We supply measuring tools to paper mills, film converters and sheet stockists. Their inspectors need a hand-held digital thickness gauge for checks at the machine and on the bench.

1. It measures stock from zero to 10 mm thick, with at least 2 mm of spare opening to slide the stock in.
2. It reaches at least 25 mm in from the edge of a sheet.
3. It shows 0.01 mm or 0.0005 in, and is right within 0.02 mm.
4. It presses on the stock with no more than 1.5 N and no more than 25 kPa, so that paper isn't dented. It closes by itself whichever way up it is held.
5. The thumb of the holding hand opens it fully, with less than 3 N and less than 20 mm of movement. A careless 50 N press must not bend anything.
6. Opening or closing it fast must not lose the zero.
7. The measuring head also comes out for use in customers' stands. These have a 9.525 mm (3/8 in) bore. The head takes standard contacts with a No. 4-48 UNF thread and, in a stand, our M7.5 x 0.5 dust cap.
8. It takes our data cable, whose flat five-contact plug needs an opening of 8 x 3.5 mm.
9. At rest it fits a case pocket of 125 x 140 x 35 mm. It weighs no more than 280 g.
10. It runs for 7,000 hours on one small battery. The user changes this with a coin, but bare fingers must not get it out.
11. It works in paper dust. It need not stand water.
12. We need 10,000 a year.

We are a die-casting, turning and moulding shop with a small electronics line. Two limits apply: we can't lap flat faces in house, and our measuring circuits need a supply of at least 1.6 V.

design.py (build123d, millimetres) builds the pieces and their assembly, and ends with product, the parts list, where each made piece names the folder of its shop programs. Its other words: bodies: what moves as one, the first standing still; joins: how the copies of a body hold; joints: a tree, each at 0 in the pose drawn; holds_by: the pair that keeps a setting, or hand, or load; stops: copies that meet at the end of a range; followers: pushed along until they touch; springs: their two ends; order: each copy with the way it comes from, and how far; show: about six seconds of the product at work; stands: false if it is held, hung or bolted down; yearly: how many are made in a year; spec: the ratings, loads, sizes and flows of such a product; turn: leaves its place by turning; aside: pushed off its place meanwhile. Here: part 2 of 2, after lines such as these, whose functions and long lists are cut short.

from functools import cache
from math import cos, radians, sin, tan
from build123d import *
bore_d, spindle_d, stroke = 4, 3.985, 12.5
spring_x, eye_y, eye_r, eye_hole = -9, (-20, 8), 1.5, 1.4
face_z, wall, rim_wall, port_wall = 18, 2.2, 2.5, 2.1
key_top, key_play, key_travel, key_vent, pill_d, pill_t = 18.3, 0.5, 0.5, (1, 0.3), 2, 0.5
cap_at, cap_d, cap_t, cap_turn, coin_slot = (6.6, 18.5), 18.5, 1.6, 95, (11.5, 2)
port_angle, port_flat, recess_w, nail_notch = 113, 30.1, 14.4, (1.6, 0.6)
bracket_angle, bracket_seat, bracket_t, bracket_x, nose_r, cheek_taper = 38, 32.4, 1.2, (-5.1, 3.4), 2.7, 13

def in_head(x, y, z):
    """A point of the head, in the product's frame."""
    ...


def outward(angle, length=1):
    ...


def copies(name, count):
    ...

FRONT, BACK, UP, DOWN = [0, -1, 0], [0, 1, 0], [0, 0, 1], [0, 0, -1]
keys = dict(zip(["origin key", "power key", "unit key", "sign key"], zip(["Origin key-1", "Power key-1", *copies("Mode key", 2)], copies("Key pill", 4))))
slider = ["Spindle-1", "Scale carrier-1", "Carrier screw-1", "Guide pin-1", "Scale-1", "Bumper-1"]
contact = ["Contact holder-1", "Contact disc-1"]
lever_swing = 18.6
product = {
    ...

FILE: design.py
    "stops": [{"joint": "spindle", "at": 0, "between": ["Contact disc-1", "Anvil-1"]},
              {"joint": "spindle", "at": stroke, "between": ["Bumper-1", "Upper bush-1"]},
              {"joint": "cap", "at": 0, "between": ["Battery cap-1", "Front housing-1"]},
              *[{"joint": name, "at": key_travel, "between": [pill, "Circuit board-1"]} for name, (_, pill) in keys.items()]],
    "springs": [{"copy": "Return spring-1", "from": ["frame", in_head(spring_x, eye_y[0] + eye_r, 0)], "to": ["spindle", in_head(spring_x, eye_y[1] - eye_r, 0)]}],
    "order": [
        {"put": ["Body-1"]},

        {"put": ["Stem-1"], "from": DOWN, "travel": 16},
        {"put": ["Upper bush-1"], "from": UP, "travel": 16},
        {"put": ["Guide-1"], "from": BACK, "travel": 15},
        {"put": copies("Guide screw", 2), "from": BACK, "travel": 12},
        {"group": "carrier", "steps": [{"put": ["Scale carrier-1"]}, {"put": ["Guide pin-1"], "from": [1, 0, 0], "travel": 8}, {"put": ["Scale-1"], "from": FRONT, "travel": 5}]},
        {"put": ["@carrier"], "path": [[-4.5, 0, 0], [0, -20, 0]]},
        {"put": ["Bumper-1"], "from": BACK, "travel": 15},
        {"put": ["Spindle-1"], "from": UP, "travel": 100},
        {"put": ["Carrier screw-1"], "from": BACK, "travel": 10},
        {"put": ["Return spring-1"], "from": BACK, "travel": 12},
        {"group": "board", "steps": [{"put": ["Circuit board-1"]}, {"put": ["Minus contact-1", "Plus contact-1"], "from": FRONT, "travel": 6}]},
        {"put": ["Gasket-1"], "from": FRONT, "travel": 5},
        {"put": ["@board"], "from": FRONT, "travel": 10},
        {"put": copies("Board screw", 2), "from": FRONT, "travel": 10},
        # The keys come from the mould with their pills in them
        *[{"group": name, "steps": [{"put": [key]}, {"put": [pill], "from": BACK, "travel": 3}]} for name, (key, pill) in keys.items()],
        {"group": "front", "steps": [
            {"put": ["Front housing-1"]},
            {"put": ["Surround-1"], "from": FRONT, "travel": 6},
            {"put": ["Window-1"], "from": FRONT, "travel": 6},
            *[{"put": [part], "from": BACK, "travel": 15} for part in [*[f"@{name}" for name in keys], "LCD-1"]],
            {"put": copies("LCD strip", 2), "from": BACK, "travel": 10}]},
        {"put": ["@front"], "from": FRONT, "travel": 10},
        {"put": copies("Case screw", 4), "from": BACK, "travel": 24},
        {"put": ["Gasket-2"], "from": BACK, "travel": 5},
        {"put": ["Back plate-1"], "from": BACK, "travel": 5},
        {"put": copies("Back screw", 4), "from": BACK, "travel": 10},
        {"put": ["Cell-1", "Cap seal-1"], "from": FRONT, "travel": 12},
        {"put": ["Battery cap-1"], "turn": {"at": in_head(*cap_at, face_z), "axis": FRONT, "angle": cap_turn}, "from": FRONT, "travel": 10},
        {"put": ["Port cover-1"], "from": outward(port_angle), "travel": 8},
        {"put": ["Frame-1"], "from": DOWN, "travel": 60},
        {"put": ["Stem screw-1"], "from": [-1, 0, 0], "travel": 12},
        {"group": "contact", "steps": [{"put": ["Contact holder-1"]}, {"put": ["Contact disc-1"], "from": DOWN, "travel": 5}]},
        {"put": ["@contact"], "path": [[0, -20, 0]], "aside": {name: [0, 0, 8] for name in slider}},
        {"put": ["Anvil-1"], "path": [[0, 0, 5.5], [0, -20, 0]], "aside": {name: [0, 0, 8] for name in slider + contact}},
        {"put": ["Stop collar-1"], "from": UP, "travel": 6},
        {"put": ["Lever bracket-1"], "path": [outward(bracket_angle + 90, 4.5), outward(bracket_angle, 8)]},
        {"put": copies("Bracket screw", 2), "from": outward(bracket_angle), "travel": 20},
        {"put": ["Lever-1"], "from": UP, "travel": 12},
        {"put": ["Pivot pin-1"], "from": BACK, "travel": 18},
        {"put": ["Spacer washer-1"], "from": UP, "travel": 5},
        {"put": ["Stop screw-1"], "from": UP, "travel": 15},
        {"put": ["Model plate-1"], "from": FRONT, "travel": 6}],
    "show": [{"move": {"power key": key_travel}, "seconds": 0.3}, {"move": {"power key": 0}, "seconds": 0.3},
             {"move": {"origin key": key_travel}, "seconds": 0.3}, {"move": {"origin key": 0}, "seconds": 0.3},
             {"move": {"lever": lever_swing}, "seconds": 1.3}, {"move": {"lever": 0}, "seconds": 1.5},
             {"move": {"lever": lever_swing / 2}, "seconds": 0.9}, {"move": {"lever": 0}, "seconds": 1.1}],
    "stands": False,
    "spec": {"size": [113, None, 127], "grams": 235, "volts": 3, "run_hours": 7000, "loads": [{"joint": "lever", "newtons": 50}],
             "work": [{"drive": "lever", "by": "finger", "out": "spindle", "travel": 12, "newtons": 1.5}]},
}
